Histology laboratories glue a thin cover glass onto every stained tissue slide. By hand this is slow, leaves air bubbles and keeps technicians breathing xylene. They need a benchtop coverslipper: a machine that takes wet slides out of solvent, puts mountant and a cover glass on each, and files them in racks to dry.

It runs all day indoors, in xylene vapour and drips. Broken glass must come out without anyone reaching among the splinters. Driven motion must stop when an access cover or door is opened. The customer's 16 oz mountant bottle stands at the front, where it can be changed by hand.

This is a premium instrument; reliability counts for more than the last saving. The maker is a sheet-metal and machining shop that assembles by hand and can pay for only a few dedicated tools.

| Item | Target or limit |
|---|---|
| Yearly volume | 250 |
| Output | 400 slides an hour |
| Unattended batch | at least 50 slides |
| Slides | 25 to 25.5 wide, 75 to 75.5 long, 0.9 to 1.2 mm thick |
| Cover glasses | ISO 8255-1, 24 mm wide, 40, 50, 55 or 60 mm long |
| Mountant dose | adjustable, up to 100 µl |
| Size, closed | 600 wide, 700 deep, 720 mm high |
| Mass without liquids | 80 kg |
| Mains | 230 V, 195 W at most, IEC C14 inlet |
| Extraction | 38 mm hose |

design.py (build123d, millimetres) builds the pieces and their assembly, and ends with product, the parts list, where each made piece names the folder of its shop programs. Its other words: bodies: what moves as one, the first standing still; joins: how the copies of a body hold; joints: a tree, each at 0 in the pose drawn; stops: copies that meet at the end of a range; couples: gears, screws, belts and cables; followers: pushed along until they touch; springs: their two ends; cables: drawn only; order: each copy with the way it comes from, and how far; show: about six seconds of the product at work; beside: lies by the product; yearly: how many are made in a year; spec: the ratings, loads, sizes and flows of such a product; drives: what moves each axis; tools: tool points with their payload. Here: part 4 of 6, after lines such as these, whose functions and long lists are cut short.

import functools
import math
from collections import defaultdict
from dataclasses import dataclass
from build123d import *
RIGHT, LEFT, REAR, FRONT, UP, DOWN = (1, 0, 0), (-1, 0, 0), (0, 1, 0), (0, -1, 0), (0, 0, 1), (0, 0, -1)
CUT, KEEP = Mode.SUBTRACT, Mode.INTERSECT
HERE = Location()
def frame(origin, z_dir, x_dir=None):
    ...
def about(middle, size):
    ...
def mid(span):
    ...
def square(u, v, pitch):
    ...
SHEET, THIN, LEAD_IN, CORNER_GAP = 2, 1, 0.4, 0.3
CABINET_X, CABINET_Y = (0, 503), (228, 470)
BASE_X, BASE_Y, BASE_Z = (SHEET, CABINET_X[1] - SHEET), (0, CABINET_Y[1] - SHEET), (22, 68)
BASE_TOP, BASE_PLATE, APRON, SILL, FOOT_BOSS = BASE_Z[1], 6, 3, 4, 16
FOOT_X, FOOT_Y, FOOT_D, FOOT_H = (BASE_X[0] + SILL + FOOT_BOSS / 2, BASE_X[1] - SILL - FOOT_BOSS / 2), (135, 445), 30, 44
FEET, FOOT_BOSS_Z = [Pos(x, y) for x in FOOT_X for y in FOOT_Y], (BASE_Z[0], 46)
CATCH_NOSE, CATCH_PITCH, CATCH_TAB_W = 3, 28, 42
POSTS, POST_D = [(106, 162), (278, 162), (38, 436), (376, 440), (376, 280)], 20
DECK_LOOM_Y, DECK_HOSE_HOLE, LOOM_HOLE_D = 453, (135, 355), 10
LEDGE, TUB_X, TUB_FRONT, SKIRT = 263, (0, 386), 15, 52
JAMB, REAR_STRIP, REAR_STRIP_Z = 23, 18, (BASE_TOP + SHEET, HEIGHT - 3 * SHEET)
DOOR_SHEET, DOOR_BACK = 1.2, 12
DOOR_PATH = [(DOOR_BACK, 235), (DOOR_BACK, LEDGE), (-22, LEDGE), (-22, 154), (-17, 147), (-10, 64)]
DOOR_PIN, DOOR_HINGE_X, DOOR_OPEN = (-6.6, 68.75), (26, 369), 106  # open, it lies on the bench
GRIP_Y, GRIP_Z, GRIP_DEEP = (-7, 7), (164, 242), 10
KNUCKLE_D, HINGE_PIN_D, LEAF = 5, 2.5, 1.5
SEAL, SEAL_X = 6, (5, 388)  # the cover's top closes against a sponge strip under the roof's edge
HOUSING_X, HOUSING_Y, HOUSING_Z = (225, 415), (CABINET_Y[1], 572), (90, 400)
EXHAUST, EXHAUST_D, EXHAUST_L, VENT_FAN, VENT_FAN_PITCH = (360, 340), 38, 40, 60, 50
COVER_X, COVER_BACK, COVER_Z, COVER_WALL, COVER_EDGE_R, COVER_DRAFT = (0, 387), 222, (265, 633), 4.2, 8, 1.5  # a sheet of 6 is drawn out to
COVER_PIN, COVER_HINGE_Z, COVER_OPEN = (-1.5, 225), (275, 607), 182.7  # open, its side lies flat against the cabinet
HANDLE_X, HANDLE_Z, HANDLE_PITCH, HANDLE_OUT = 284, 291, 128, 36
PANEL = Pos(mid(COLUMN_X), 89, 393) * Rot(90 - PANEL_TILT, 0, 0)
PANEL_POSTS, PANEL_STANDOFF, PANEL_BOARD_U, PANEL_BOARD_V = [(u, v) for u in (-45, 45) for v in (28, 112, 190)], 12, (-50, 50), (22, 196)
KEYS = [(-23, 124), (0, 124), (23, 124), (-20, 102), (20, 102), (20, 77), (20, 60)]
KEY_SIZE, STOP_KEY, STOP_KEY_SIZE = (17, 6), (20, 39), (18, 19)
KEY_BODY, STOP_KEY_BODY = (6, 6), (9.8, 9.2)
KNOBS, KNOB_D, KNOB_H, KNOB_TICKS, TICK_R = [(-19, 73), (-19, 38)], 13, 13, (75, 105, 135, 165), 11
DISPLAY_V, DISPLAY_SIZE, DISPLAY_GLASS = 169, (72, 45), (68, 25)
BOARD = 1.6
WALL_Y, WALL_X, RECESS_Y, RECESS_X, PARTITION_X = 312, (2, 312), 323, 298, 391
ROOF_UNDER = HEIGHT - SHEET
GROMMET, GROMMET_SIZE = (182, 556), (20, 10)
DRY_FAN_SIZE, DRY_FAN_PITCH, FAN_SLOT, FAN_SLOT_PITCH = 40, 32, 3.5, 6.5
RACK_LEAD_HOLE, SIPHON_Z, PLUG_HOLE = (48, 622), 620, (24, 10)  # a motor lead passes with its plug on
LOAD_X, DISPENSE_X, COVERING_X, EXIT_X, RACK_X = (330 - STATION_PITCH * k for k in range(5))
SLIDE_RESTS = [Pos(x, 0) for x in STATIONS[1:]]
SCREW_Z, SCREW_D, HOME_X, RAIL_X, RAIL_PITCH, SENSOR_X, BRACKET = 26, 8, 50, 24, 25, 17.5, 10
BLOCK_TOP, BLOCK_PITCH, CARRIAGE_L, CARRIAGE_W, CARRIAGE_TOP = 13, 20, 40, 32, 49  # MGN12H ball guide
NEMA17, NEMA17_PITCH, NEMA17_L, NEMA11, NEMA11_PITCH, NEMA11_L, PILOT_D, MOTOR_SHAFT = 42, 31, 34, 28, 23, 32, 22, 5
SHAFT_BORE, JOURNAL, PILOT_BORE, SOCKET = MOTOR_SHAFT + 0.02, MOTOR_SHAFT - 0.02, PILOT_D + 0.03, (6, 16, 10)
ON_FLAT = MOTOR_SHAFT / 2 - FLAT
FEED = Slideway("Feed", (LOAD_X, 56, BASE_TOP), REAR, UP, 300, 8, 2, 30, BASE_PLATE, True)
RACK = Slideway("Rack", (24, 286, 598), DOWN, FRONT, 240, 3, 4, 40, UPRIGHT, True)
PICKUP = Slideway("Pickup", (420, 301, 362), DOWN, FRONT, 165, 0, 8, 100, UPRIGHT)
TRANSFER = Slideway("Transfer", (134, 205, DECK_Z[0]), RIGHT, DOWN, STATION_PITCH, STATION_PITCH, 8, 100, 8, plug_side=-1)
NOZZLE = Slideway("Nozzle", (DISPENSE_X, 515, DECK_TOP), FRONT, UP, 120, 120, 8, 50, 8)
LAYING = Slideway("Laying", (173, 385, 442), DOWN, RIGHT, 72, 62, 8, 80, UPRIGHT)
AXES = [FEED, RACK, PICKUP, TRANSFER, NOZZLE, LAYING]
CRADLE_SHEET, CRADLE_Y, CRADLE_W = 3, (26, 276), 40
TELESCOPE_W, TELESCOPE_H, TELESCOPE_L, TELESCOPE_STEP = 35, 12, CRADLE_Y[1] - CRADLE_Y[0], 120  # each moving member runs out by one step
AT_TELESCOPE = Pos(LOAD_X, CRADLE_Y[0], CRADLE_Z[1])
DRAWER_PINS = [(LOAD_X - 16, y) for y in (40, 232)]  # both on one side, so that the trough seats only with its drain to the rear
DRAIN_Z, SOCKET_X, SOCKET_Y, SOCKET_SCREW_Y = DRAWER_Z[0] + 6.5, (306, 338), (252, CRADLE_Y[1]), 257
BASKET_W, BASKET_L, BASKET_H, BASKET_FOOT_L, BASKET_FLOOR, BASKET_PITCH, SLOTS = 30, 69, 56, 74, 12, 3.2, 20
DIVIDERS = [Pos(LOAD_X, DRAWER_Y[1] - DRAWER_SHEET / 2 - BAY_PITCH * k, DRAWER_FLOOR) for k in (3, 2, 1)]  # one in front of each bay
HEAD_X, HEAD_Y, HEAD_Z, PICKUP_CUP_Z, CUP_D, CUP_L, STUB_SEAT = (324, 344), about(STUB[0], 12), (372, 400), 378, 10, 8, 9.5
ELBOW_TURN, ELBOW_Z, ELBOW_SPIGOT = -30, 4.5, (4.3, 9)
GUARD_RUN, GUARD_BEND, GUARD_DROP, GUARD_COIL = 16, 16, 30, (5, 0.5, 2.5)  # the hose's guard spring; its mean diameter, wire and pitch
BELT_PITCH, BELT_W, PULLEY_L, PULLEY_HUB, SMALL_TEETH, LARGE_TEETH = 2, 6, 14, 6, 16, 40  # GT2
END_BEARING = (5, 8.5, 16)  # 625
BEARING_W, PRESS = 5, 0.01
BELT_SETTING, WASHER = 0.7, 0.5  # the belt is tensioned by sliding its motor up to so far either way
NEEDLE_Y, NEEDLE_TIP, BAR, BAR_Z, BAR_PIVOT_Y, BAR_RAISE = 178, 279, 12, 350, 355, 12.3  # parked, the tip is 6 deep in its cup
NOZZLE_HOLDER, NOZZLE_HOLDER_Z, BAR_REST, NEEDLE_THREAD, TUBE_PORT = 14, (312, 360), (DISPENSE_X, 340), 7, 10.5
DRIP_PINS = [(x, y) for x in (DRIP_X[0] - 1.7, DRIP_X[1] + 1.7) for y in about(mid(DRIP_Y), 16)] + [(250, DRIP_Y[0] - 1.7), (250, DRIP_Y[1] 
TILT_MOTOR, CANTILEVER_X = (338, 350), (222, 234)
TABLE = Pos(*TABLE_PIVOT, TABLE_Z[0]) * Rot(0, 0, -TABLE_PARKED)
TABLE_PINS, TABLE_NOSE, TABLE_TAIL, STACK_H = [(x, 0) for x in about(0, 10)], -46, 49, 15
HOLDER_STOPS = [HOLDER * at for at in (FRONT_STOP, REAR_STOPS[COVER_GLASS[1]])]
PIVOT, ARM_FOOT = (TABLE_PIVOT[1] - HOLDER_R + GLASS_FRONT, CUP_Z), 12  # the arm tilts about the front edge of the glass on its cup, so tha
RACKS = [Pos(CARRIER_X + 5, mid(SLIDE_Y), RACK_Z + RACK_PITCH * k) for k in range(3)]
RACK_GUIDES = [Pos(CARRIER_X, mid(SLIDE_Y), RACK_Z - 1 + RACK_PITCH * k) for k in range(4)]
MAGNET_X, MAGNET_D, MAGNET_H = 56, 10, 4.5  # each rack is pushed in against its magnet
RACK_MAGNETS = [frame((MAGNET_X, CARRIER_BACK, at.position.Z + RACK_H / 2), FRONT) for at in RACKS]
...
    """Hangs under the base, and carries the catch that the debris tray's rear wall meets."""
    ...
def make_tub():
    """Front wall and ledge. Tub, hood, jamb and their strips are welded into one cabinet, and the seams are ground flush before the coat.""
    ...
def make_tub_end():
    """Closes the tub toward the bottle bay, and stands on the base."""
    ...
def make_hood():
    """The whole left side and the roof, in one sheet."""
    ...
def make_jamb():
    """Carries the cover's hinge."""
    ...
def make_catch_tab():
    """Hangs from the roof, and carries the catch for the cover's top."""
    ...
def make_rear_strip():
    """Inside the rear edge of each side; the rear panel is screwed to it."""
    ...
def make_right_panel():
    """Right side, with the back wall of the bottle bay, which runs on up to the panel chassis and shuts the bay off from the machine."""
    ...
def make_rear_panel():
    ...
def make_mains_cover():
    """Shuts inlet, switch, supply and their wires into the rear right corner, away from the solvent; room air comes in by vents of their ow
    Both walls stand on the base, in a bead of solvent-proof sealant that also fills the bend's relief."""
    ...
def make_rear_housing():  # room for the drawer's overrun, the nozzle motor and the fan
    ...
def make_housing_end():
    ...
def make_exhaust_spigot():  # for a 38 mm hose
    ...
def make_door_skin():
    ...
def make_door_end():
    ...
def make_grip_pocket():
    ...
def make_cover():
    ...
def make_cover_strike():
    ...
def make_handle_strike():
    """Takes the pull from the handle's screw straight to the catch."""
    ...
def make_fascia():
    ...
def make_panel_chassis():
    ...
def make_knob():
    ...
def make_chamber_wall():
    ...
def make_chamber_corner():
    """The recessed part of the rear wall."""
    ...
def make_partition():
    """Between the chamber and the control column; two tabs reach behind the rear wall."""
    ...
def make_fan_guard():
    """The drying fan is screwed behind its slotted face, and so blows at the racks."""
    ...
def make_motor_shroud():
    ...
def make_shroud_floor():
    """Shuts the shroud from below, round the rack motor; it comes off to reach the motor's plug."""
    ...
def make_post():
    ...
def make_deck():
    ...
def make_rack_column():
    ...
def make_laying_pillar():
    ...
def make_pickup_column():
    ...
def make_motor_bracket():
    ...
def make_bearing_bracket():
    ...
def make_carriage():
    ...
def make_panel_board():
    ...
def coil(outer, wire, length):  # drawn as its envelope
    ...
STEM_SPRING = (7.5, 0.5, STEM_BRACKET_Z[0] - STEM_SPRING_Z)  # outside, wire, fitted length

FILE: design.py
PLUNGER_SPRING = (10, 1, BARREL_Z[0] - PLUNGER_Z - 3)


def make_stem_spring():
    return coil(*STEM_SPRING)


def make_plunger_spring():
    return coil(*PLUNGER_SPRING)


# ======== Bought parts, without their teeth, threads, balls and insides
def revolved(profile):
    with BuildPart() as part:
        turned(profile)
    return part.part


def ring(bore, outside, width):
    return revolved([(bore, 0), (outside, 0), (outside, width), (bore, width)])


def pin(d, length):
    return revolved([(0, 0), (d - 0.4, 0), (d, 0.2), (d, length - 0.2), (d - 0.4, length), (0, length)])


def screw(name):
    kind, _, size = name.split()
    d, length = map(float, size.lstrip("M").split("x"))
    head, high = {"Cap": ({2.5: 4.5, 3: 5.5, 4: 7, 5: 8.5, 6: 10}.get(d), d), "Pan": ({3: 5.6, 4: 8}.get(d), 0.78 * d), "Button": (1.9 * d, 0.55 * d),
                  "Tapping": (5.5, 2.4), "Sunk": (2.24 * d, 0), "Set": (d, 0)}[kind]
    top = {"Cap": [(head, 0), (head, 0.9 * high), (0.9 * head, high)], "Sunk": [(head, 0)], "Set": [(d, 0)]}.get(kind, [(head, 0), (head, 0.4 * high), (0.58 * head, high)])
    with BuildPart() as part:
        turned([(0, -length), (0.77 * d, -length), (d, 0.12 * d - length), *([] if kind == "Set" else [(d, -0.62 * d if kind == "Sunk" else 0)]), *top, (0, high)])
        if kind in ("Pan", "Tapping"):
            for size in ((d, d / 4), (d / 4, d)):
                pads("z", (0.4 * high, high), [(0, 0)], size, mode=CUT)
        else:
            socket = 0.29 * d if kind == "Set" else 0.4 * d
            prism("z", (high - 0.45 * d, high), [(socket * math.cos(k * math.pi / 3), socket * math.sin(k * math.pi / 3)) for k in range(6)], CUT)
    return part.part


def foot():
    return revolved([(0, 0), (FOOT_D, 0), (FOOT_D, 4), (FOOT_D - 4, 6), (13, 9), (13, 11), (8, 11), (8, FOOT_H), (0, FOOT_H)])


def hex_nut(d, corners, height):
    with BuildPart() as nut:
        prism("z", (0, height), [(corners / 2 * math.cos(k * math.pi / 3), corners / 2 * math.sin(k * math.pi / 3)) for k in range(6)])
        holes("z", (0, height), [(0, 0)], d)
    return nut.part


def clinch_nut(d):
    shank, body, height = CLINCH[d]
    return revolved([(d, -0.9), (shank, -0.9), (shank, 0), (body, 0), (body, height), (d, height)])


def stepper(size, pitch, length, shaft, index=0):
    """The case; its face is at z = 0. index: the cap over a home sensor on the rear shaft."""
    with BuildPart() as case:
        pads("z", (-length, 0), [(0, 0)], (size, size), size / 10)
        rods("z", (0, 2), [(0, 0)], PILOT_D)
        pads("z", (1 - length, 1 - length + SOCKET[2]), [((size + SOCKET[0]) / 2, 0)], SOCKET[:2])
        if index:
            rods("z", (-length - index, -length), [(0, 0)], size - 4)
        holes("z", (-20, 2), [(0, 0)], shaft + 0.1)
        holes("z", (-5, 0), square(0, 0, pitch), 3 if size == NEMA17 else 2.5)
    return case.part


def shaft(out):
    with BuildPart() as rotor:
        turned([(0, -19.9), (MOTOR_SHAFT, -19.9), (MOTOR_SHAFT, out - 0.3), (MOTOR_SHAFT - 0.6, out), (0, out)])
        flats([(out - 15, out)])
    return rotor.part


def lead_screw(axis):
    end = axis.screw_l
    tip = [(SCREW_D, end), (END_BEARING[0], end), (END_BEARING[0], end + 6), (0, end + 6)] if axis.end_bearing else [(SCREW_D, end - 3), (SCREW_D - 2, end - 2), (0, end - 2)]
    return revolved([(0, -19.9), (SCREW_D, -19.9), *tip])


def lead_nut():
    with BuildPart() as nut:
        turned([(SCREW_D + 0.1, -11.5), (10.2, -11.5), (10.2, 0), (22, 0), (22, 3.5), (SCREW_D + 0.1, 3.5)], at=SCREW_LINE * Pos(0, 0, CARRIAGE_L / 2))
        NUT_SCREWS.clear()
    return nut.part


def rail(length, hole_xs):
    with BuildPart() as bar:
        prism("x", (0, length), [(-6, 0), (6, 0), (6, 4.5), (5, 5.5), (6, 6.5), (6, 8), (-6, 8), (-6, 6.5), (-5, 5.5), (-6, 4.5)])
        holes("z", (0, 8), [(x, 0) for x in hole_xs], 3.5)
        holes("z", (3.5, 8), [(x, 0) for x in hole_xs], 6)
    return bar.part


def axis_rail(axis):
    return rail(axis.rail_l, [x - RAIL_X for x in rail_holes(axis)])


def guide_block():
    with BuildPart() as runner:
        side = [(13.5, BLOCK_TOP), (13.5, 3), (6.04, 3), (6.04, 4.52), (5.06, 5.5), (6.04, 6.48), (6.04, 8.04)]
        prism("x", about(0, 45.4), side + [(-y, z) for y, z in side[::-1]])
        holes("z", (BLOCK_TOP - 4, BLOCK_TOP), square(0, 0, BLOCK_PITCH), 3)
    return runner.part


def home_sensor():
    with BuildPart() as sensor:
        side = [(13, 0), (13, 3), (6.5, 3), (6.5, 20), (2.5, 20), (2.5, 11)]
        prism("x", about(SENSOR_X, 7), side + [(-y, z) for y, z in side[::-1]])
        SENSOR_SCREWS.clear()
    return sensor.part


def pitch_d(teeth):
    return teeth * BELT_PITCH / math.pi


def pulley(teeth):
    with BuildPart() as wheel:
        d, hub = pitch_d(teeth) - 0.5, 14
        flange = max(d + 4, hub)
        turned([(SHAFT_BORE, 0), (hub, 0), (hub, PULLEY_HUB), *[(flange, PULLEY_HUB)] * (flange > hub), (flange, PULLEY_HUB + 0.8), (d, PULLEY_HUB + 0.8), (d, PULLEY_L - 0.8),
                (flange, PULLEY_L - 0.8), (flange, PULLEY_L), (SHAFT_BORE, PULLEY_L)])
        tap_for_set_screw(SHAFT_SCREW, hub / 2 - ON_FLAT)
    return wheel.part


def belt(first, second, teeth):
    """A closed belt round two pulleys on x axes."""
    def hull(extra):
        (a, b), (ra, rb) = (Vector(at.position.Y, at.position.Z) for at in (first, second)), ((pitch_d(t) - 0.5) / 2 + extra for t in teeth)
        way, wrap = (b - a).normalized(), math.degrees(math.acos((ra - rb) / (b - a).length))
        up, down = way.rotate(Axis.Z, wrap), way.rotate(Axis.Z, -wrap)
        with BuildSketch() as sketch:
            with BuildLine():
                ThreePointArc(a + up * ra, a - way * ra, a + down * ra)
                Line(a + down * ra, b + down * rb)
                ThreePointArc(b + down * rb, b + way * rb, b + up * rb)
                Line(b + up * rb, a + up * ra)
            make_face()
        return sketch.sketch
    with BuildPart() as band:
        span = about((first * Pos(0, 0, (PULLEY_HUB + PULLEY_L) / 2)).position.X, BELT_W)
        pull(hull(1), "x", span, Mode.ADD, HERE)
        pull(hull(0), "x", span, CUT, HERE)
    return band.part


def roller_stud():
    return revolved([(0, -5.5), (3, -5.5), (3, 0), (6, 0), (6, 0.5), (4, 0.5), (4, 7), (6, 7), (6, 7.5), (0, 7.5)])


def pickup_cup():
    return revolved([(1.4, -3), (3, -3), (3, 0), (6, 0), (6, 4), (CUP_D, CUP_L - 0.5), (CUP_D, CUP_L), (CUP_D - 1.5, CUP_L), (3, 5), (1.4, 5)])


def laying_cup():
    return revolved([(CUP_D - 1.5, 0), (CUP_D, 0), (CUP_D, 0.5), (7, 3), (7, 6), (4, 6), (4, 2.5)])


def elbow():
    with BuildPart() as fitting:
        d, length = ELBOW_SPIGOT
        turned([(0, -3), (3, -3), (3, 0), (7, 0), (7, 8), (0, 8)])
        rods("x", (0, length), [(0, ELBOW_Z)], d)
        holes("z", (-3, 5), [(0, 0)], 1.4)
        holes("x", (0, length), [(0, ELBOW_Z)], 1.4)
    return fitting.part


def guard_spring():
    """Its closed first turns grip the elbow's spigot; from there it follows the hose over and down."""
    (mean, wire, pitch), (d, start), arc = GUARD_COIL, ELBOW_SPIGOT, GUARD_BEND * math.pi / 2

    def on_coil(s):
        turn, phase = min(max(s - GUARD_RUN, 0), arc) / GUARD_BEND, 2 * math.pi * s / pitch
        radius = GUARD_BEND + mean / 2 * math.cos(phase)
        return min(s, GUARD_RUN) + radius * math.sin(turn), mean / 2 * math.sin(phase), ELBOW_Z - GUARD_BEND + radius * math.cos(turn) - max(s - GUARD_RUN - arc, 0)

    with BuildPart() as spring:
        with BuildLine() as path:
            Spline([on_coil(start - 1 + k * pitch / 8) for k in range(round(8 * (GUARD_RUN + arc + GUARD_DROP - start) / pitch))])
        with BuildSketch(Plane(path.wire() @ 0, z_dir=path.wire() % 0)):
            Circle(wire / 2)
        sweep(path=path.wire())
        turned([(d, start - 4), (mean + 2 * wire, start - 4), (mean + 2 * wire, start), (d, start)], at=frame((0, 0, ELBOW_Z), RIGHT))
    return spring.part


def hose_clamp():
    with BuildPart() as clamp:
        rods("z", (0, 5), [(0, 0)], 8)
        pads("z", (1, 4), [(-5.5, y) for y in about(0, 3)], (5, 0.6))
        holes("z", (0, 5), [(0, 0)], 7)
    return clamp.part


def needle():
    tip, neck = NEEDLE_TIP - NOZZLE_HOLDER_Z[0], -NEEDLE_THREAD
    with BuildPart() as part:
        turned([(0, tip), (2, tip), (2, tip + 11), (4, tip + 14), (4, neck), (5, neck), (5, NEEDLE_THREAD), (0, NEEDLE_THREAD)])
        add(Pos(0, 0, neck - 2) * hex_nut(3, 8.1, 2))
        holes("z", (tip, NEEDLE_THREAD), [(0, 0)], 1.3)
    return part.part


def tube_nut():
    with BuildPart() as part:
        turned([(2.5, -TUBE_PORT), (6.5, -TUBE_PORT), (6.5, -6.5), (8, -6.5), (8, 0.5), (4, 0.5), (4, 1 - TUBE_PORT), (2.5, 1 - TUBE_PORT)])
        add(Pos(0, 0, 0.5) * hex_nut(4, 10.4, 2))
    return part.part


def barb():
    return revolved([(2.5, -TRAP_LID), (5, -TRAP_LID), (5, 0), (8, 0), (8, 4), (3.3, 4), (3.3, 9), (4, 9), (3.1, 12), (2.5, 12)])


def level_switch():
    return revolved([(0, -20), (4, -20), (4, -TRAP_LID), (5, -TRAP_LID), (5, 0), (9, 0), (9, 8), (0, 8)])


def pump_head():
    """The plunger's barrel, and a bridge from it to the block with the valves."""
    with BuildPart() as head:
        (x0, _), (low, top), bridge = PUMP_HEAD_X, BARREL_Z, PUMP_HEAD_Z[1] - 8
        block(PUMP_HEAD_X, PUMP_HEAD_Y, PUMP_HEAD_Z, 2, "x")
        block((PLUNGER[0], PUMP_HEAD_X[1]), (PUMP_HEAD_Y[1] - 4, PLUNGER[1] + 4), (bridge, PUMP_HEAD_Z[1]))
        rods("z", BARREL_Z, [PLUNGER], BARREL_D)
        rods("z", (top, top + 6), [PLUNGER], 7)
        rods("x", (PLUNGER[0] - 13, PLUNGER[0]), [(PLUNGER[1], PUMP_PORT_Z)], 7)
        turned([(0, 0), (RELIEF_D, 0), (RELIEF_D, 3), (RELIEF_D - 3, 4.5), (RELIEF_D - 6, 4.5), (RELIEF_D - 10, 2), (0, 2)], at=frame((x0, *RELIEF_CAP), LEFT))  # the relief valve's cap
        rods("z", (RINSE_Z, bridge), RINSE_PORTS, 3)
        holes("z", (low, top - 1), [PLUNGER], PLUNGER_D + 0.04)
        PUMP_HEAD_SCREWS.tap(8)
    return head.part


def plunger():
    return pin(PLUNGER_D, BARREL_Z[0] - PLUNGER_Z + 10)


def drain_plug():
    return revolved([(2.8, 0), (8, 0), (8, 3), (4, 3), (4, 14), (3.2, 15), (2.8, 15)])


def drain_socket():
    with BuildPart() as socket:
        (x0, _), (y0, y1) = SOCKET_X, SOCKET_Y
        block(SOCKET_X, SOCKET_Y, about(DRAIN_Z, 15), 1)
        rods("x", (x0 - 12, x0), [(y1 - 6, DRAIN_Z)], 4.5)
        seat((LOAD_X, y0, DRAIN_Z), FRONT, 4.2, y1 - y0 - 4)
        holes("x", (x0 - 12, LOAD_X), [(y1 - 6, DRAIN_Z)], 2.8)
        DRAIN_SCREWS.tap(8)
    return socket.part


def telescope():
    """Outer, middle and inner member. A lug of each runs in a groove of the next, and stops it at both ends."""
    half, gap, lug, members = TELESCOPE_W / 2, 0.05, (5, 10), []
    sides = [[(half, 0), (half, 8.4), (13.5, 8.4), (13.5, 6.6), (15.5, 6.6), (15.5, 3.2)],
             [(15.5 - gap, 3.2 + gap), (15.5 - gap, 6.6 - gap), (13.5 - gap, 6.6 - gap), (13.5 - gap, 11.4), (9, 11.4), (9, 10), (11, 10), (11, 6.6)],
             [(11 - gap, 6.6 + gap), (11 - gap, 10 - gap), (9 - gap, 10 - gap), (9 - gap, TELESCOPE_H)]]
    for side, screws in zip(sides, (TELESCOPE_SCREWS, None, PULL_SCREWS)):
        with BuildPart() as member:
            prism("y", (0, TELESCOPE_L), side + [(-x, z) for x, z in side[::-1]])
            if side is not sides[-1]:
                block(about(0, 4), lug, (side[-1][1], side[-1][1] + 1.4))
            if side is not sides[0]:
                block(about(0, 4.4), (lug[0], lug[1] + TELESCOPE_STEP), (side[0][1], side[0][1] + 1.6), mode=CUT)
            holes("z", (0, TELESCOPE_H), [(0, y - CRADLE_Y[0]) for _, y, _ in CRADLE_SCREWS.heads], 9.5)  # for the driver
            if screws:
                screws.tap(side[-1][1] - side[0][1])
        members.append(member.part)
    return members


def pot_magnet():
    with BuildPart() as magnet:
        rods("z", (0, MAGNET_H), [(0, 0)], MAGNET_D)
        holes("z", (MAGNET_SCREW.grip, MAGNET_H), [(0, 0)], 6.8)
        MAGNET_SCREW.clear()
    return magnet.part


def lube_bottle():
    return revolved([(0, 0), (LUBE_D, 0), (LUBE_D, 38, 3), (22, 40), (22, 41), (26, 41), (26, 55, 1.5), (0, 55)])

def fan(size, pitch, deep, d):
    with BuildPart() as frame_:
        pads("z", (-deep, 0), [(0, 0)], (size, size), 3)
        holes("z", (-deep, 0), [(0, 0)], size - 4)
        rods("z", (-deep, 0), [(0, 0)], size / 2.4)
        for strut in ((size - 2, 2), (2, size - 2)):
            pads("z", (-2, 0), [(0, 0)], strut)
        holes("z", (-deep, 0), square(0, 0, pitch), d)
    return frame_.part


def catch():
    with BuildPart() as body:
        block(about(0, CATCH_PITCH + 10), about(0, 12), (-SHEET - 10, -SHEET), 1)
        block(about(0, 14), about(0, 7), (-SHEET, CATCH_NOSE), 0.5)
        CATCH_SCREWS.tap(8)
    return body.part


def cover_seal():
    with BuildPart() as strip:
        block(SEAL_X, (COVER_BACK, COVER_BACK + SEAL), (ROOF_UNDER - SEAL, ROOF_UNDER))
    return strip.part


def piano_leaf(axis, span, pin_at, leaf, odd, screws=None):
    """Half a piano hinge: the even knuckles carry the pin, the odd ones turn on it."""
    count = 13
    step = (span[1] - span[0]) / count
    knuckles = [(span[0] + k * step, span[0] + (k + 1) * step) for k in range(count)]
    with BuildPart() as half:
        prism(axis, span, leaf)
        rods(axis, span, [pin_at], KNUCKLE_D)
        for low, high in knuckles[not odd::2]:
            holes(axis, (low - 0.1, high + 0.1), [pin_at], KNUCKLE_D + 0.2)
        rods(axis, span, [pin_at], HINGE_PIN_D + 0.1 * odd, CUT if odd else Mode.ADD)
        if screws:
            screws.clear() if screws.kind == "Pan" else screws.clinch(LEAF)
    return half.part


def leaf_on(start, way, length, side):
    start, way = Vector(start), Vector(way).normalized()
    out = Vector(UP).cross(way) * (side * LEAF)
    return [tuple(p)[:2] for p in (start, start + way * length, start + way * length + out, start + out)]


def door_leaves():
    up = (Vector(DOOR_PATH[-2]) - Vector(DOOR_PATH[-1])).normalized()
    inside = Vector(DOOR_PATH[-1]) + up * 4.5 - Vector(UP).cross(up) * DOOR_SHEET
    return (piano_leaf("x", DOOR_HINGE_X, DOOR_PIN, leaf_on((DOOR_PIN[0], BASE_TOP), (1, 0), 20, 1), False, DOOR_HINGE_SCREWS),
            piano_leaf("x", DOOR_HINGE_X, DOOR_PIN, leaf_on(inside, up, 18, -1), True))


def cover_leaves():
    near, far, reach = 0.5, 0.5 + LEAF, -18  # the flap is cranked round the cover's edge
    crank = [(COVER_PIN[0], near), (COVER_WALL, near), (COVER_WALL, reach), (COVER_WALL + LEAF, reach), (COVER_WALL + LEAF, far), (COVER_PIN[0], far)]
    flap = [tuple((COVER_SIDE * Pos(x, y)).position)[:2] for x, y in crank]
    return (piano_leaf("z", COVER_HINGE_Z, COVER_PIN, leaf_on((COVER_PIN[0], CABINET_Y[0]), (1, 0), JAMB - 0.5 - COVER_PIN[0], -1), False, COVER_HINGE_SCREWS),
            piano_leaf("z", COVER_HINGE_Z, COVER_PIN, flap, True, COVER_SCREWS))


def handle():
    with BuildPart() as bow:
        half = HANDLE_PITCH / 2 + 4
        folded("y", about(0, 13), [(half, 0), (half, HANDLE_OUT), (-half, HANDLE_OUT), (-half, 0)], 8, 5)
        fillet([e for e in bow.edges() if abs(e.center().Y) > 6 and e.center().Z > 0.1], 2.5)
        for screws in HANDLE_SCREWS:
            screws.tap(9)
    return bow.part


def key(size, body):
    with BuildPart() as cap:
        pads("z", (0, 7), [(0, 0)], body)
        pads("z", (7, PANEL_STANDOFF + 1), [(0, 0)], size, 2.9)
    return cap.part


def display_frame():
    with BuildPart() as module:
        pads("z", (0, PANEL_STANDOFF), [(0, 0)], DISPLAY_SIZE, 1)
        pads("z", (PANEL_STANDOFF - 2, PANEL_STANDOFF), [(0, 0)], DISPLAY_GLASS, mode=CUT)
    return module.part


def slab(size, span):
    with BuildPart() as part:
        pads("z", span, [(0, 0)], size)
    return part.part


def rotary_switch():
    with BuildPart() as switch:
        pads("z", (0, PANEL_STANDOFF - SHEET), [(0, 0)], (SELECTOR_BODY, SELECTOR_BODY), 1)
        rods("z", (0, PANEL_STANDOFF + SELECTOR_NUT), [(0, 0)], SELECTOR_BUSH)
        holes("z", (3, PANEL_STANDOFF + SELECTOR_NUT), [(0, 0)], SELECTOR_SHAFT + 0.1)
    return switch.part


def selector_shaft():
    with BuildPart() as spindle:
        end = PANEL_STANDOFF + 10
        rods("z", (3, end), [(0, 0)], SELECTOR_SHAFT)
        flats([(end - 7, end)], SELECTOR_SHAFT / 2)
    return spindle.part


def mains_inlet():
    with BuildPart() as inlet:
        pads("z", (0, 2), [(0, 0)], (48, 35), 4)
        pads("z", (-45, 0), [(0, 0)], (28, 32), 2)
        prism("z", (-15, 2), [(-12, -13), (12, -13), (12, -2), (7, 3), (-7, 3), (-12, -2)], CUT)
        pads("z", (-15, -3), [(-7, -7), (0, -3), (7, -7)], (2, 4))
        INLET_SCREWS.clear()
    return inlet.part


def mains_switch():
    with BuildPart() as switch:
        pads("z", (-11, 0), [(0, 0)], (19, 12.7))
        pads("z", (-17.1, -11), [(0, 0)], (7.8, 4.8))
        pads("z", (0, 2), [(0, 0)], (21, 15))
        prism("y", about(0, 10), [(-8.3, 2), (8.3, 2), (8.3, 5), (-8.3, 3)])
    return switch.part


def supply():
    with BuildPart() as case:
        pads("z", (0, 97), [(0, 0)], (30, 159), 1)
        block((-15, 3), (65, 80), (10, 87), mode=CUT)
        SUPPLY_SCREWS.tap(5)
    return case.part


def vacuum_pump():
    with BuildPart() as pump:
        pads("z", (0, 2), [(0, 0)], (44, 108), 4)
        block(about(0, 40), (-38, 2), (2, 66), 3)
        rods("y", (0, 40), [(0, 22)], 38)
        rods("z", (66, 76), [(0, -28), (0, -8)], 5)
        VACUUM_PUMP_SCREWS.clear()
    return pump.part


VALVE_YS = [-30, -10, 10, 30]


def valve_block():
    with BuildPart() as valves:
        pads("z", (0, 14), [(0, 0)], (40, 102), 2)
        pads("z", (14, 52), [(-6, y) for y in VALVE_YS], (24, 16), 2)
        rods("z", (14, 26), [(14, y) for y in VALVE_YS], 4.5)
        rods("x", (-28, 0), [(0, 7)], 4.5)
        rods("x", (0, 28), [(VALVE_YS[-1] + 8, 7)], 4.5)  # the vent
        VALVE_SCREWS.clear()
    return valves.part


def drain_valve():
    with BuildPart() as valve:
        pads("z", (0, 14), [(0, 0)], (18, 24), 2)
        pads("z", (14, 44), [(0, 0)], (18, 20), 3)
        rods("y", about(0, 44), [(0, 6)], 4.5)
        holes("y", about(0, 44), [(0, 6)], 2.5)
        DRAIN_VALVE_SCREWS.tap(6)
    return valve.part


def separator():
    with BuildPart() as part:
        folded("y", about(0, 52), [(-17, 107), (-17, 0), (15, 0)])
        pads("z", (85, 107), [(0, 0)], (30, 30), 2)
        turned([(0, 30), (18, 30), (26, 36), (26, 85), (0, 85)])
        rods("z", (107, 117), [(0, y) for y in about(0, 16)], 4.5)
        SEPARATOR_SCREWS.clear()
    return part.part


def grommet():
    with BuildPart() as rubber:
        (w, h), lip = GROMMET_SIZE, 5
        pads("z", (-SHEET, 0), [(0, 0)], (w, h), h / 2 - 0.1)
        for span in ((0, 2), (-SHEET - 1, -SHEET)):
            pads("z", span, [(0, 0)], (w + lip, h + lip), (h + lip) / 2 - 0.1)
        holes("z", (-5, 5), [(0, 0)], 7.5)
    return rubber.part


def bush():
    return revolved([(6, -1.5), (13, -1.5), (13, 0), (LOOM_HOLE_D, 0), (LOOM_HOLE_D, SHEET), (13, SHEET), (13, SHEET + 1.5), (6, SHEET + 1.5)])


def push_in_bush():
    shank = LOOM_HOLE_D + 0.3
    return revolved([(6, 0), (shank - 1, 0), (shank, 1), (shank, BASE_PLATE), (13, BASE_PLATE), (13, BASE_PLATE + 1.5), (6, BASE_PLATE + 1.5)])


def split_bush():
    """Slit, so that it goes round a lead that has its plugs on."""
    with BuildPart() as rubber:
        (w, h), lip = PLUG_HOLE, 3
        pads("z", (0, SHEET), [(0, 0)], PLUG_HOLE, h / 2 - 0.1)
        for span in ((-1.5, 0), (SHEET, SHEET + 1.5)):
            pads("z", span, [(0, 0)], (w + lip, h + lip), (h + lip) / 2 - 0.1)
        holes("z", (-5, 5), [(0, 0)], 5.5)
        block(about(0, 0.2), (0, h), (-5, 5), mode=CUT)
    return rubber.part


def hose_clip():
    with BuildPart() as clip:
        block((-19, 5), about(0, 10), (-SHEET - 12, -SHEET), 2, "y")
        holes("y", about(0, 10), [(-13, -SHEET - 6)], 8)
        holes("z", (-SHEET - 7, -SHEET), [(0, 0)], 3)
    return clip.part


# ======== Order of assembly; it also says which body carries each copy, and numbers the screws
BODIES, FITTED, NUTS, CLINCHED, WASHERS = defaultdict(list, frame=[]), defaultdict(list), defaultdict(list), [], {"Washer": [], "Lock washer": [*EARTH_POINTS]}


def copies(name, count, first=1):
    return [f"{name}-{k}" for k in range(first, first + count)]


def put(what, way, travel, on="frame", **more):
    """what: a copy or a list of copies; on: their body, or one body for each."""
    names = [what] if isinstance(what, str) else what
    for name, body in zip(names, [on] * len(names) if isinstance(on, str) else on):
        BODIES[body].append(name)
    return {"put": names, "from": list(way), "travel": travel, **more}


def drive(screws, on="frame", travel=None):
    names = copies(screws.name, len(screws.heads), len(FITTED[screws.name]) + 1)
    FITTED[screws.name] += screws.places
    return put(names, screws.way, travel or screws.length + 6, on)


def press_nuts(sheet, screws, t=SHEET, on="frame"):
    """The clinch nuts for these screws, into the far face of the sheet."""
    names = copies(f"Clinch nut M{screws.d}", len(screws.heads), len(NUTS[screws.d]) + 1)
    NUTS[screws.d] += [frame(Vector(head) - Vector(screws.way) * (screws.grip + t), back(screws.way)) for head in screws.heads]
    CLINCHED.extend([name, sheet, "press"] for name in names)
    return put(names, back(screws.way), 5, on)


def with_nuts(sheet, *sets):
    return [put(sheet, UP, 20), *(press_nuts(sheet, screws) for screws in sets)]


def drive_with_washers(screws, on="frame", washer="Lock washer"):
    names = copies(washer, len(screws.heads), len(WASHERS[washer]) + 1)
    WASHERS[washer].extend(place * Pos(0, 0, -WASHER) for place in screws.places)
    return [put(names, screws.way, 5, on), drive(screws, on)]


def unit(name, steps, way=None, travel=None, **more):
    """Built aside, then brought in as one."""
    return [{"group": name, "steps": steps}, {"put": [f"@{name}"], **({"from": list(way), "travel": travel} if way else {}), **more}]


def fitted(name):
    shape = screw(name)
    return [place * shape for place in FITTED[name]]


def back(way):
    return tuple(-v for v in way)


def way_of(at, way=UP):
    return tuple((at * Pos(way)).position - at.position)


def axis_steps(axis):
    n, name, body, along, out = AXES.index(axis) + 1, axis.name, axis.name.lower(), axis.along, axis.normal
    run = axis.travel - axis.out + 70
    steps = [
        put([f"{name} rail-1", f"{name} block-1"], out, 40, ["frame", body]), drive(rail_screws(axis)),
        put(f"Home sensor-{n}", out, 30), drive(SENSOR_SCREWS.moved(axis.at())),
        *unit(f"{body} motor", [put(f"Motor bracket-{n}", out, 60), put([f"{name} motor-1", f"{name} lead screw-1"], back(along), axis.screw_l + 20, ["frame", f"{body} screw"]),
                                drive(AXIS_MOTOR_SCREWS.moved(axis.at()))], out, 60),
        drive(bracket_screws(axis.bed).moved(axis.at())),
        put(f"Carriage-{n}", along, run, body), drive(BLOCK_SCREWS.moved(axis.carriage), body),
        put(f"{name} nut-1", along, run, body), drive(NUT_SCREWS.moved(axis.carriage), body)]
    if axis.end_bearing:
        steps += [*unit(f"{body} bearing", [put(f"Bearing bracket-{n}", out, 50), put([f"End bearing outer-{n}", f"End bearing inner-{n}"], back(along), 15, ["frame", f"{body} screw"])], along, 20),
                  drive(bracket_screws(axis.bed).moved(axis.at(axis.screw_l)))]
    return steps


def fit_bearing(n, way, *bodies):
    return put([f"Small bearing outer-{n}", f"Small bearing inner-{n}"], way, 40, bodies)


def rack_steps(n, at):
    return unit(f"rack {n}", [put(f"Rack runner-{n}", LEFT, 30, "rack"), put(f"Rack back-{n}", RIGHT, 40, "rack"), put(f"Rack comb-{n}", RIGHT, 40, "rack"), drive(COMB_SCREWS.moved(at), "rack"),
                              put(f"Rack handle-{n}", RIGHT, 30, "rack"), drive(RACK_HANDLE_SCREWS.moved(at), "rack")], FRONT, 120)


PANEL_OUT = way_of(PANEL)
SET_SCREWS = {"lift": SHAFT_SCREW.moved(AT_LIFT_MOTOR * CAM_ON_MOTOR), "pump": SHAFT_SCREW.moved(AT_PUMP_MOTOR * CAM_ON_MOTOR), "table": SPINDLE_SCREW.moved(TABLE)}
TELESCOPE = ["Drawer slide outer-1", "Drawer slide middle-1", "Drawer slide inner-1"]

DRAWER_STEPS = [
    *unit("spill pan", [put("Spill pan-1", UP, 20, "feed"), put("Spill pan end-1", FRONT, 20, "feed"), put("Spill pan end-2", REAR, 20, "feed")], UP, 30),
    *unit("cradle", [put("Cradle-1", UP, 20, "feed"), put("Catch-4", REAR, 15, "feed"), drive(LATCH_SCREWS, "feed"),
                     put(TELESCOPE, UP, 40, ["feed", "drawer runner", "drawer"]), drive(TELESCOPE_SCREWS.moved(AT_TELESCOPE), "feed")], UP, 30), drive(CRADLE_SCREWS, "feed", 20),
    put("Drawer pull-1", UP, 30, "drawer"), drive(PULL_SCREWS.moved(AT_TELESCOPE), "drawer"),
    *unit("trough", [put("Drawer trough-1", UP, 20, "drawer"), put(copies("Drawer divider", len(DIVIDERS)), UP, 90, "drawer"), put("Drawer side-1", LEFT, 20, "drawer"), put("Drawer side-2", RIGHT, 20, "drawer"),
                     put(copies("Drawer pin", len(DRAWER_PINS)), DOWN, 10, "drawer"), put("Drain plug-1", REAR, 20, "drawer")], UP, 80),
    put("Drain socket-1", REAR, 40, "feed"), drive(DRAIN_SCREWS, "feed"),
    *(step for n in (1, 2, 3) for step in unit(f"basket {n}", [put(f"Basket-{n}", UP, 80, "drawer"), put(f"Bail-{n}", UP, 20, f"bail {n}", in_place="opened")], UP, 90)),
    put(copies("Slide", SLOTS), UP, 80, "drawer")]

TRAP_STEPS = [
    put("Trap foot-1", UP, 20), put("Trap tube-1", UP, 20), put("Trap flange-1", UP, 20), put("Trap gasket-1", UP, 20),
    *unit("trap lid", [put("Trap lid-1", UP, 20), put("Dip tube-1", DOWN, 20), put([*copies("Hose barb", 2), "Level switch-1"], UP, 30)], UP, 100), drive(TRAP_LID_SCREWS.moved(AT_TRAP))]

BASE_STEPS = [
    put("Base plate-1", UP, 50), put(["Left sill-1", "Right sill-1"], DOWN, 30), put("Apron-1", FRONT, 20), put("Apron-2", REAR, 20), put(copies("Foot boss", len(FEET)), DOWN, 30),
    put("Base bush-1", UP, 15),
    *(step for n, at in enumerate(TRAY_RAILS, 1) for step in (*unit(f"tray rail {n}", with_nuts(f"Tray rail-{n}", TRAY_RAIL_SCREWS.moved(at)), DOWN, 50), drive(TRAY_RAIL_SCREWS.moved(at)))),
    *unit("tray catch", [*with_nuts("Tray bracket-1", TRAY_BRACKET_SCREWS), put("Catch-3", REAR, 20), drive(CATCH_SCREWS.moved(AT_TRAY_CATCH))], DOWN, 50), drive(TRAY_BRACKET_SCREWS),
    *(step for n in range(1, 5) for step in unit(f"foot {n}", [put(f"Foot-{n}", UP, 20), put(f"Foot nut-{n}", UP, 40)], DOWN, 40)),
    *axis_steps(FEED), *DRAWER_STEPS,
    put("Power supply-1", UP, 110), drive(SUPPLY_SCREWS.moved(AT_SUPPLY)), put("Lock washer-1", UP, 20), put("Earth lug-1", UP, 20), drive(EARTH_SCREW),
    *unit("mains cover", [put("Mains cover-1", UP, 20), put("Cable bush-3", LEFT, 15)], UP, 240), *drive_with_washers(MAINS_COVER_SCREWS),
    put("Vacuum pump-1", UP, 90), drive(VACUUM_PUMP_SCREWS.moved(AT_VACUUM_PUMP)), put("Valve block-1", UP, 70), drive(VALVE_SCREWS.moved(AT_VALVES)),
    put("Drain valve-1", UP, 60), drive(DRAIN_VALVE_SCREWS.moved(AT_DRAIN_VALVE)),
    *unit("trap", TRAP_STEPS, UP, 140), drive(TRAP_SCREWS.moved(AT_TRAP)), put("Separator-1", UP, 130), drive(SEPARATOR_SCREWS.moved(AT_SEPARATOR)),
    put(copies("Post", len(POSTS)), UP, 180), drive(POST_FOOT_SCREWS, travel=80)]

LIFT_STEPS = [
    *unit("beam post", [put("Beam post-1", REAR, 20, "beam"), put(["Lift rail-1", "Lift block-1"], FRONT, 30, ["beam", "transfer"]), drive(LIFT_RAIL_SCREWS, "beam"),
                        put(["Roller stud-1", "Roller-1"], FRONT, 20, ["beam", "roller"])], UP, 120),
    drive(LIFT_BLOCK_SCREWS, "transfer")]

DECK_STEPS = [
    put("Deck-1", UP, 50), *axis_steps(TRANSFER), *axis_steps(NOZZLE),
    put("Lift shelf-1", DOWN, 30, "transfer"), drive(SHELF_SCREWS, "transfer"),
    *unit("beam lift", [put("Lift plate-1", REAR, 20, "transfer"), put(["Cam motor-1", "Cam motor shaft-1"], FRONT, 40, ["transfer", "lift cam"]), drive(PLATE_MOTOR_SCREWS.moved(AT_LIFT_MOTOR), "transfer"),
                        put("Eccentric-1", REAR, 30, "lift cam"), drive(SET_SCREWS["lift"], "lift cam"), *LIFT_STEPS], path=[[0, 3.4, 0], [0, 0, -140]]),
    drive(LIFT_PLATE_SCREWS, "transfer"),
    *unit("table motor", [put(["Cam motor-3", "Cam motor shaft-3"], DOWN, 60, ["frame", "table"]), put("Holder spindle-1", UP, 30, "table"), drive(SET_SCREWS["table"], "table"),
                          put(copies("Table pin", len(TABLE_PINS)), UP, 15, "table")], DOWN, 80),
    put("Spindle sleeve-1", UP, 70), drive(TABLE_MOTOR_SCREWS),
    put(copies("Tray pin", len(DRIP_PINS)), UP, 20), put("Nozzle ramp-1", UP, 30), drive(RAMP_SCREWS),
    *unit("laying lift", [put("Laying pillar-1", UP, 20), *axis_steps(LAYING)], UP, 60), drive(LAYING_FOOT),
    *unit("rack lift", [put("Rack column-1", UP, 20), *axis_steps(RACK)], UP, 60), drive(RACK_FOOT)]

STAGE_STEPS = [
    put("Load rest-1", UP, 60), drive(LOAD_REST_SCREWS), put("Walking beam-1", UP, 40, "beam"), drive(BEAM_SCREWS, "beam"),
    put("Front rail-1", UP, 60), drive(FRONT_RAIL_SCREWS),
    *(step for n in (1, 2, 3) for step in unit(f"slide rest {n}", [put(f"Slide rest-{n}", UP, 20), put(copies("Stage pin", 2, 2 * n - 1), UP, 20)], UP, 20)), drive(SLIDE_REST_SCREW.moved(*SLIDE_RESTS)),
    *unit("rear rail", [put("Rear rail-1", UP, 20), put("Rear fence-1", REAR, 20), drive(FENCE_SCREWS)], UP, 60), drive(REAR_RAIL_SCREWS),
    put("Splash guard-1", UP, 60), drive(SPLASH_SCREWS), put("Debris chute-1", UP, 180), drive(CHUTE_SCREWS), put("Table baffle-1", UP, 90), drive(BAFFLE_SCREWS)]

PICKUP_STEPS = [
    put("Pickup column-1", UP, 20), *axis_steps(PICKUP), put("Pickup yoke-1", FRONT, 50, "pickup"), drive(YOKE_SCREWS, "pickup"),
    *unit("swing motor", [put("Swing plate-1", LEFT, 20, "pickup"), put("Swing stop-1", LEFT, 20, "pickup"),
                          put(["Cam motor-4", "Cam motor shaft-4"], RIGHT, 40, ["pickup", "pickup head"]), drive(SWING_MOTOR_SCREWS, "pickup")], FRONT, 60),
    drive(SWING_PLATE_SCREWS, "pickup"),
    *unit("pickup arm", [put("Pickup arm-1", LEFT, 20, "pickup head"), put("Counterweight-1", DOWN, 20, "pickup head"), drive(WEIGHT_SCREWS, "pickup head"),
                         put("Pickup stub-1", LEFT, 40, "pickup head"), drive(STUB_SCREW, "pickup head"),
                         put("Pickup head-1", LEFT, 30, "pickup head"), drive(HEAD_SCREW, "pickup head"), put("Pickup cup-1", REAR, 20, "pickup head"),
                         *unit("elbow", [put("Elbow-1", UP, 20, "pickup head"), put("Guard spring-1", way_of(AT_ELBOW, RIGHT), 20, "pickup head")], UP, 60)], LEFT, 40),
    drive(SWING_SCREW, "pickup head")]

# The endless belt is laid round its two pulleys ("wound"), and the three go onto the shafts together
LAYING_STEPS = [
    put("Cantilever-1", RIGHT, 20, "laying"), put(["Small motor-1", "Small motor shaft-1"], LEFT, 50, ["laying", "tilt rotor"]), *drive_with_washers(TILT_MOTOR_SCREWS, "laying", "Washer"),
    *unit("tilt shaft", [put("Tilt shaft-1", LEFT, 40, "laying arm"), *(fit_bearing(n, RIGHT, "laying", "laying arm") for n in (1, 2))], LEFT, 40),
    *unit("tilt belt", [put(["Small pulley-1", "Large pulley-1"], RIGHT, 20, ["tilt rotor", "laying arm"]), put("Tilt belt-1", RIGHT, 20, "laying", in_place="wound")], RIGHT, 40),
    *(drive(SHAFT_SCREW.moved(at), body) for at, body in zip(TILT_PULLEYS, ("tilt rotor", "laying arm"))),
    put("Belt guard-1", (0, -0.7, 0.7), 40, "laying"), *(drive(screws, "laying") for screws in GUARD_SCREWS),
    put("Laying arm-1", LEFT, 30, "laying arm"), drive(ARM_SCREW, "laying arm"),
    *unit("stem", [put("Stem-1", UP, 20, "stem"), put("Stem spring-1", UP, 50, "stem"), put("Stem bracket-1", UP, 50, "laying arm"), put(copies("Stem guide pin", 2), UP, 20, "laying arm"),
                   *unit("collar", [put("Stem collar-1", UP, 30, "stem"), put("Stem pin-1", RIGHT, 15, "stem")], UP, 30), put("Hose end-1", UP, 15, "stem"), put("Hose clamp-1", UP, 15, "stem"), put("Laying cup-1", DOWN, 15, "stem")], REAR, 30),
    drive(STEM_BRACKET_SCREWS, "laying arm")]

NOZZLE_STEPS = [
    put("Nozzle riser-1", UP, 30, "nozzle"), put("Rest pin-1", UP, 30, "nozzle"), drive(RISER_SCREWS, "nozzle"),
    *unit("nozzle bar", [put("Nozzle bar-1", UP, 20, "nozzle bar"), put("Nozzle holder-1", FRONT, 30, "nozzle bar"), drive(NOZZLE_HOLDER_SCREW, "nozzle bar"),
                         *unit("needle", [put("Needle-1", DOWN, 20, "nozzle bar"), put("Needle nut-1", UP, 20, "nozzle bar")], DOWN, 20),
                         put("Tube nut-1", UP, 20, "nozzle bar"), put("Roller pin-1", RIGHT, 30, "nozzle bar"), fit_bearing(3, RIGHT, "bar roller", "nozzle bar")], UP, 80),
    put("Bar pin-1", RIGHT, 30, "nozzle")]

CORNER_STEPS = [
    *with_nuts("Chamber corner-1", TIE_SCREWS, ROOF_SCREWS, PUMP_PLATE_SCREWS),
    *unit("partition", [*with_nuts("Partition-1", PARTITION_SCREWS), put("Cable bush-1", RIGHT, 15)], RIGHT, 40), drive(PARTITION_SCREWS),
    put("Pump plate-1", FRONT, 130), drive(PUMP_PLATE_SCREWS), put(["Cam motor-2", "Cam motor shaft-2"], RIGHT, 40, ["frame", "pump cam"]), drive(PLATE_MOTOR_SCREWS.moved(AT_PUMP_MOTOR)),
    *unit("pump eccentric", [put("Pump eccentric-1", LEFT, 20, "pump cam"), put(["Pump bearing inner-1", "Pump bearing outer-1"], LEFT, 15, ["pump cam", "pump roller"])], LEFT, 60),
    drive(SET_SCREWS["pump"], "pump cam", 20), put(copies("Pump stud", len(PUMP_STUDS)), LEFT, 40), drive(PUMP_STUD_SCREW.moved(*AT_PUMP_STUDS)),
    *unit("rocker", [put("Pump rocker-1", LEFT, 20, "rocker"), put(["Pump bearing inner-2", "Pump bearing outer-2"], LEFT, 15, ["rocker", "rocker roller"])], LEFT, 60),
    *unit("pump head", [put(["Pump head-1", "Plunger-1"], UP, 20, ["frame", "plunger"]), put("Plunger spring-1", DOWN, 40, "plunger"), put("Plunger shoe-1", DOWN, 20, "plunger")], LEFT, 60),
    drive(PUMP_HEAD_SCREWS),
    *unit("bottle bracket", with_nuts("Bottle bracket-1", LUBE_BRACKET_SCREWS), FRONT, 130), drive(LUBE_BRACKET_SCREWS), put("Bottle cup-1", FRONT, 130), drive(LUBE_CUP_SCREW),
    put("Lubricant bottle-1", UP, 0, path=[[0, 0, 25], [-80, 0, 0]]), *unit("pump guard", with_nuts("Pump guard-1", PUMP_GUARD_SCREWS), FRONT, 70),
    drive(PUMP_GUARD_FACE_SCREW.moved(*AT_PUMP_STUDS)), drive(PUMP_GUARD_SCREWS)]

WALL_STEPS = [
    *with_nuts("Chamber wall-1", FAN_GUARD_SCREWS), put("Split bush-5", REAR, 15),
    *unit("drying fan", [put("Fan guard-1", FRONT, 30), put("Drying fan-1", way_of(AT_DRY_FAN, DOWN), 30), drive(DRY_FAN_SCREWS.moved(AT_DRY_FAN))], FRONT, 30), drive(FAN_GUARD_SCREWS),
    *unit("shroud", [*with_nuts("Motor shroud-1", SHROUD_SCREWS, SHROUD_FLOOR_SCREWS), put("Shroud floor-1", DOWN, 20), drive(SHROUD_FLOOR_SCREWS)], FRONT, 90), drive(SHROUD_SCREWS),
    put("Grommet-1", FRONT, 15), put(copies("Hose clip", len(HOSE_CLIPS)), REAR, 15), drive(HOSE_CLIP_SCREW.moved(*HOSE_CLIPS))]

BOARD_STEPS = [
    *with_nuts("Board tray-1", BOARD_TRAY_SCREWS), put(copies("Split bush", len(TRAY_BUSHES)), FRONT, 15), put(copies("Standoff", len(BOARD_POSTS)), FRONT, 15), put(["Main board-1", *copies("Driver board", 3)], REAR, 20), drive(BOARD_SCREWS)]

PANEL_STEPS = [
    *with_nuts("Panel chassis-1", *CHASSIS_SCREWS), put(copies("Panel standoff", len(PANEL_POSTS)), PANEL_OUT, 20),
    *unit("panel board", [put("Panel board-1", PANEL_OUT, 20), put([*copies("Key", len(KEYS)), "Stop key-1"], PANEL_OUT, 20), put(["Display frame-1", "Display glass-1"], PANEL_OUT, 20),
                          *(put([f"Selector-{n}", f"Selector shaft-{n}"], PANEL_OUT, 30, ["frame", f"knob {n}"]) for n in (1, 2))], back(PANEL_OUT), 160),
    drive(PANEL_BOARD_SCREWS.moved(PANEL)), put(copies("Selector nut", len(KNOBS)), PANEL_OUT, 20)]
for n, at in enumerate(AT_KNOBS, 1):
    PANEL_STEPS += [put(f"Knob-{n}", PANEL_OUT, 20, f"knob {n}"), drive(KNOB_SCREW.moved(at), f"knob {n}")]
PANEL_STEPS += [put("Fascia-1", PANEL_OUT, 170), drive(FASCIA_SCREWS.moved(PANEL))]

CABINET_STEPS = [
    put("Hood-1", UP, 20), put("Tub-1", RIGHT, 20), put("Tub end-1", RIGHT, 20), put("Jamb-1", FRONT, 20), put("Catch tab-1", DOWN, 20), put("Rear strip-1", REAR, 20),
    press_nuts("Tub end-1", TUB_FOOT_SCREWS), press_nuts("Jamb-1", COVER_HINGE_SCREWS), press_nuts("Rear strip-1", REAR_SCREWS.moved(REAR_STRIPS[0])),
    put([*copies("Catch", 2), "Light catch-1"], REAR, 20), drive(CATCH_SCREWS.moved(AT_DOOR_CATCH, AT_COVER_CATCH, AT_TOP_CATCH)), put("Cover seal-1", FRONT, 20)]

CASING_STEPS = [
    *unit("right panel", [put("Right panel-1", UP, 20), put("Rear strip-2", REAR, 20), press_nuts("Right panel-1", ROOF_SIDE_SCREWS), press_nuts("Rear strip-2", REAR_SCREWS.moved(REAR_STRIPS[1])),
                          put("Cable bush-2", REAR, 15)], RIGHT, 140), *drive_with_washers(SIDE_SCREWS),
    *unit("control column", PANEL_STEPS, FRONT, 170), *(drive(screws) for screws in CHASSIS_SCREWS),
    *unit("cabinet", CABINET_STEPS, path=[[-1, 0, 0], [0, 0, 600]]),
    *drive_with_washers(HOOD_SCREWS), drive(TUB_FOOT_SCREWS), drive(ROOF_SCREWS), drive(ROOF_SIDE_SCREWS),
    *unit("rear panel", [*with_nuts("Rear panel-1", HOUSING_SCREWS, INLET_SCREWS.moved(AT_INLET)), put("Mains inlet-1", REAR, 60), drive(INLET_SCREWS.moved(AT_INLET)), put("Mains switch-1", REAR, 30),
                         put("Earth stud-1", REAR, 15), put("Lock washer-2", FRONT, 12), put("Earth lug-2", FRONT, 12), put("Earth nut-1", FRONT, 12)], REAR, 100), drive(REAR_SCREWS.moved(*REAR_STRIPS)),
    *unit("rear housing", [put("Rear housing-1", REAR, 20), put(copies("Housing end", 2), FRONT, 110), put("Ventilation fan-1", FRONT, 110), put("Exhaust spigot-1", REAR, 20), drive(VENT_FAN_SCREWS.moved(AT_EXHAUST))], REAR, 110), drive(HOUSING_SCREWS)]

DOOR_STEPS = [
    put("Door skin-1", FRONT, 20, "door"), put("Door end-1", LEFT, 20, "door"), put("Door end-2", RIGHT, 20, "door"),
    *unit("door hinge", [put(["Door hinge leaf-1", "Door hinge flap-1"], UP, 20, ["frame", "door"]), press_nuts("Door hinge leaf-1", DOOR_HINGE_SCREWS, LEAF)], REAR, 30),
    put(copies("Grip pocket", 2), REAR, 0, "door", path=[[0, 0, -20], [0, 40, 0]])]

ORDER = [
    *BASE_STEPS, *unit("deck", DECK_STEPS, UP, 200), drive(POST_TOP_SCREWS), *STAGE_STEPS,
    *unit("pickup", PICKUP_STEPS, UP, 320), drive(PICKUP_FOOT),
    *unit("holder table", [put("Holder table-1", UP, 20, "table"), put(copies("Holder stop", 2), UP, 25, "table"), drive(HOLDER_STOP_SCREW.moved(*HOLDER_STOPS), "table")], UP, 30),
    drive(TABLE_SCREWS.moved(TABLE), "table"),
    *unit("laying arm", LAYING_STEPS, path=[[1, 0, 0], [0, 0, 220]]), drive(CANTILEVER_SCREWS, "laying"),
    *unit("drip tray", [put("Drip tray-1", UP, 20), put("Drip tray end-1", LEFT, 20), put("Drip tray end-2", RIGHT, 20)], path=[[0, 0, 8], [0, -2, 0], [0, 0, 50]]),
    put("Waste tray-1", UP, 50), put("Solvent cup-1", UP, 50), *NOZZLE_STEPS,
    *unit("rack carrier", [put("Rack carrier-1", RIGHT, 20, "rack"), put(copies("Rack guide", 4), RIGHT, 20, "rack"), drive(RACK_GUIDE_SCREWS.moved(*RACK_GUIDES), "rack"),
                           put(copies("Rack magnet", len(RACKS)), FRONT, 10, "rack"), drive(MAGNET_SCREW.moved(*RACK_MAGNETS), "rack")], FRONT, 120), drive(CARRIER_SCREWS, "rack"),
    *unit("corner", CORNER_STEPS, UP, 400), drive(CORNER_FOOT_SCREWS), *unit("wall", WALL_STEPS, UP, 400), drive(WALL_FOOT_SCREWS), drive(TIE_SCREWS),
    *unit("rack sensor", [put("Rack sensor-1", REAR, 20), put("Sensor nut-1", FRONT, 30)], REAR, 30), put("Sensor nut-2", FRONT, 20),
    *unit("boards", BOARD_STEPS, UP, 400), drive(BOARD_TRAY_SCREWS), *CASING_STEPS,
    *(step for n, at in enumerate(RACKS, 1) for step in rack_steps(n, at)),
    put("Cover glasses-1", UP, 50, "table"),
    *unit("door", DOOR_STEPS, FRONT, 60), drive(DOOR_HINGE_SCREWS), put("Debris tray-1", FRONT, 330, "debris tray"),
    *unit("cover hinge", [put(["Cover hinge leaf-1", "Cover hinge flap-1"], UP, 20, ["frame", "cover"]), press_nuts("Cover hinge flap-1", COVER_SCREWS, LEAF, "cover")], FRONT, 40), drive(COVER_HINGE_SCREWS),
    *unit("cover", [put("Cover-1", FRONT, 20, "cover"), put("Cover strike-1", REAR, 30, "cover"), put("Handle-1", way_of(AT_HANDLE), 20, "cover"), put("Handle strike-1", REAR, 30, "cover"),
                    *(drive(screws.moved(AT_HANDLE), "cover") for screws in HANDLE_SCREWS)], FRONT, 200),
    drive(COVER_SCREWS, "cover"), put("Siphon guide-1", UP, 20)]

if __name__ == "__main__":
    lead_motor, nut, block_ = stepper(NEMA17, NEMA17_PITCH, NEMA17_L, SCREW_D), lead_nut(), guide_block()
    cam_motor, small_motor = stepper(NEMA17, NEMA17_PITCH, NEMA17_L, MOTOR_SHAFT, 10), stepper(NEMA11, NEMA11_PITCH, NEMA11_L, MOTOR_SHAFT, 10)
    bearing_ends = [a.at(a.screw_l) for a in AXES if a.end_bearing]
    small_bearings = [*(frame((CANTILEVER_X[0] + x, *PIVOT), RIGHT) for x in (0, BEARING_W)), AT_BAR_ROLLER]
    on_board, members = PANEL * Pos(0, 0, PANEL_BOARD_FACE), telescope()
    door_hinge, cover_hinge = door_leaves(), cover_leaves()

    def each(places, piece):
        return [place * piece for place in places]

    assembly = Compound(children=[
        HERE * make_base_plate(),  # Base plate-1
        HERE * make_left_sill(),  # Left sill-1
        HERE * make_right_sill(),  # Right sill-1
        *each(APRONS, make_apron()),  # Apron
        *each(TRAY_RAILS, make_tray_rail()),  # Tray rail
        HERE * make_debris_tray(),  # Debris tray-1
        HERE * make_tray_bracket(),  # Tray bracket-1
        *each(FEET, make_foot_boss()),  # Foot boss
        *each(FEET, foot()),  # Foot
        *each([at * Pos(0, 0, BASE_Z[0] - 6.8) for at in FEET], hex_nut(8, 15, 6.8)),  # Foot nut
        *each([Pos(x, y, BASE_TOP) for x, y in POSTS], make_post()),  # Post
        HERE * make_deck(),  # Deck-1
        HERE * make_tub(),  # Tub-1
        HERE * make_tub_end(),  # Tub end-1
        HERE * make_hood(),  # Hood-1
        HERE * make_jamb(),  # Jamb-1
        HERE * make_catch_tab(),  # Catch tab-1
        *each(REAR_STRIPS, make_rear_strip()),  # Rear strip
        HERE * cover_seal(),  # Cover seal-1
        HERE * make_right_panel(),  # Right panel-1
        HERE * make_rear_panel(),  # Rear panel-1
        HERE * make_mains_cover(),  # Mains cover-1
        HERE * make_rear_housing(),  # Rear housing-1
        *each([Pos(0, 0, HOUSING_Z[0]), Pos(0, 0, HOUSING_Z[1] - SHEET)], make_housing_end()),  # Housing end
        AT_EXHAUST * make_exhaust_spigot(),  # Exhaust spigot-1
        AT_EXHAUST * Pos(0, 0, -SHEET) * fan(VENT_FAN, VENT_FAN_PITCH, 25, 4),  # Ventilation fan-1
        AT_INLET * mains_inlet(),  # Mains inlet-1
        AT_MAINS_SWITCH * mains_switch(),  # Mains switch-1
        HERE * make_door_skin(),  # Door skin-1
        *each([Pos(TUB_X[0], 0, 0), Pos(TUB_X[1] - SHEET, 0, 0)], make_door_end()),  # Door end
        *each([frame((x, mid(GRIP_Y), mid(GRIP_Z)), way, REAR) for x, way in ((TUB_X[0] + SHEET, RIGHT), (TUB_X[1] - SHEET, LEFT))], make_grip_pocket()),  # Grip pocket
        HERE * door_hinge[0],  # Door hinge leaf-1
        HERE * door_hinge[1],  # Door hinge flap-1
        *each([AT_DOOR_CATCH, AT_COVER_CATCH, AT_TRAY_CATCH, AT_LATCH], catch()),  # Catch
        AT_TOP_CATCH * catch(),  # Light catch-1
        HERE * make_cover(),  # Cover-1
        HERE * make_cover_strike(),  # Cover strike-1
        AT_HANDLE * handle(),  # Handle-1
        HERE * make_handle_strike(),  # Handle strike-1
        HERE * cover_hinge[0],  # Cover hinge leaf-1
        HERE * cover_hinge[1],  # Cover hinge flap-1
        PANEL * make_fascia(),  # Fascia-1
        PANEL * make_panel_chassis(),  # Panel chassis-1
        *each([on_board * Pos(u, v) for u, v in PANEL_POSTS], ring(3, 4.2, PANEL_STANDOFF)),  # Panel standoff
        on_board * Pos(0, 0, -BOARD) * make_panel_board(),  # Panel board-1
        *each([on_board * Pos(u, v) for u, v in KEYS], key(KEY_SIZE, KEY_BODY)),  # Key
        on_board * Pos(*STOP_KEY) * key(STOP_KEY_SIZE, STOP_KEY_BODY),  # Stop key-1
        on_board * Pos(0, DISPLAY_V) * display_frame(),  # Display frame-1
        on_board * Pos(0, DISPLAY_V) * slab(DISPLAY_GLASS, (PANEL_STANDOFF - 2, PANEL_STANDOFF)),  # Display glass-1
        *each(AT_KNOBS, rotary_switch()),  # Selector
        *each(AT_KNOBS, selector_shaft()),  # Selector shaft
        *each([at * Pos(0, 0, PANEL_STANDOFF) for at in AT_KNOBS], hex_nut(SELECTOR_BUSH, 11.5, SELECTOR_NUT)),  # Selector nut
        *each(AT_KNOBS, make_knob()),  # Knob
        HERE * make_chamber_wall(),  # Chamber wall-1
        HERE * make_chamber_corner(),  # Chamber corner-1
        HERE * make_partition(),  # Partition-1
        HERE * make_fan_guard(),  # Fan guard-1
        AT_DRY_FAN * fan(DRY_FAN_SIZE, DRY_FAN_PITCH, 10, 3),  # Drying fan-1
        HERE * make_motor_shroud(),  # Motor shroud-1
        HERE * make_shroud_floor(),  # Shroud floor-1
        frame((GROMMET[0], WALL_Y, GROMMET[1]), FRONT, RIGHT) * grommet(),  # Grommet-1
        *each(HOSE_CLIPS, hose_clip()),  # Hose clip
        AT_RACK_SENSOR * Pos(0, 0, SENSOR_REACH - SENSOR_L) * pin(8, SENSOR_L),  # Rack sensor-1
        *each([AT_RACK_SENSOR * Pos(0, 0, z) for z in (-SHEET - 4, 0)], hex_nut(8, 15, 4)),  # Sensor nut
        HERE * make_rack_column(),  # Rack column-1
        HERE * make_laying_pillar(),  # Laying pillar-1
        HERE * make_pickup_column(),  # Pickup column-1
        *each([a.at() for a in AXES], make_motor_bracket()),  # Motor bracket
        *each([a.carriage for a in AXES], make_carriage()),  # Carriage
        *each([a.at() for a in AXES], home_sensor()),  # Home sensor
        *each(bearing_ends, make_bearing_bracket()),  # Bearing bracket
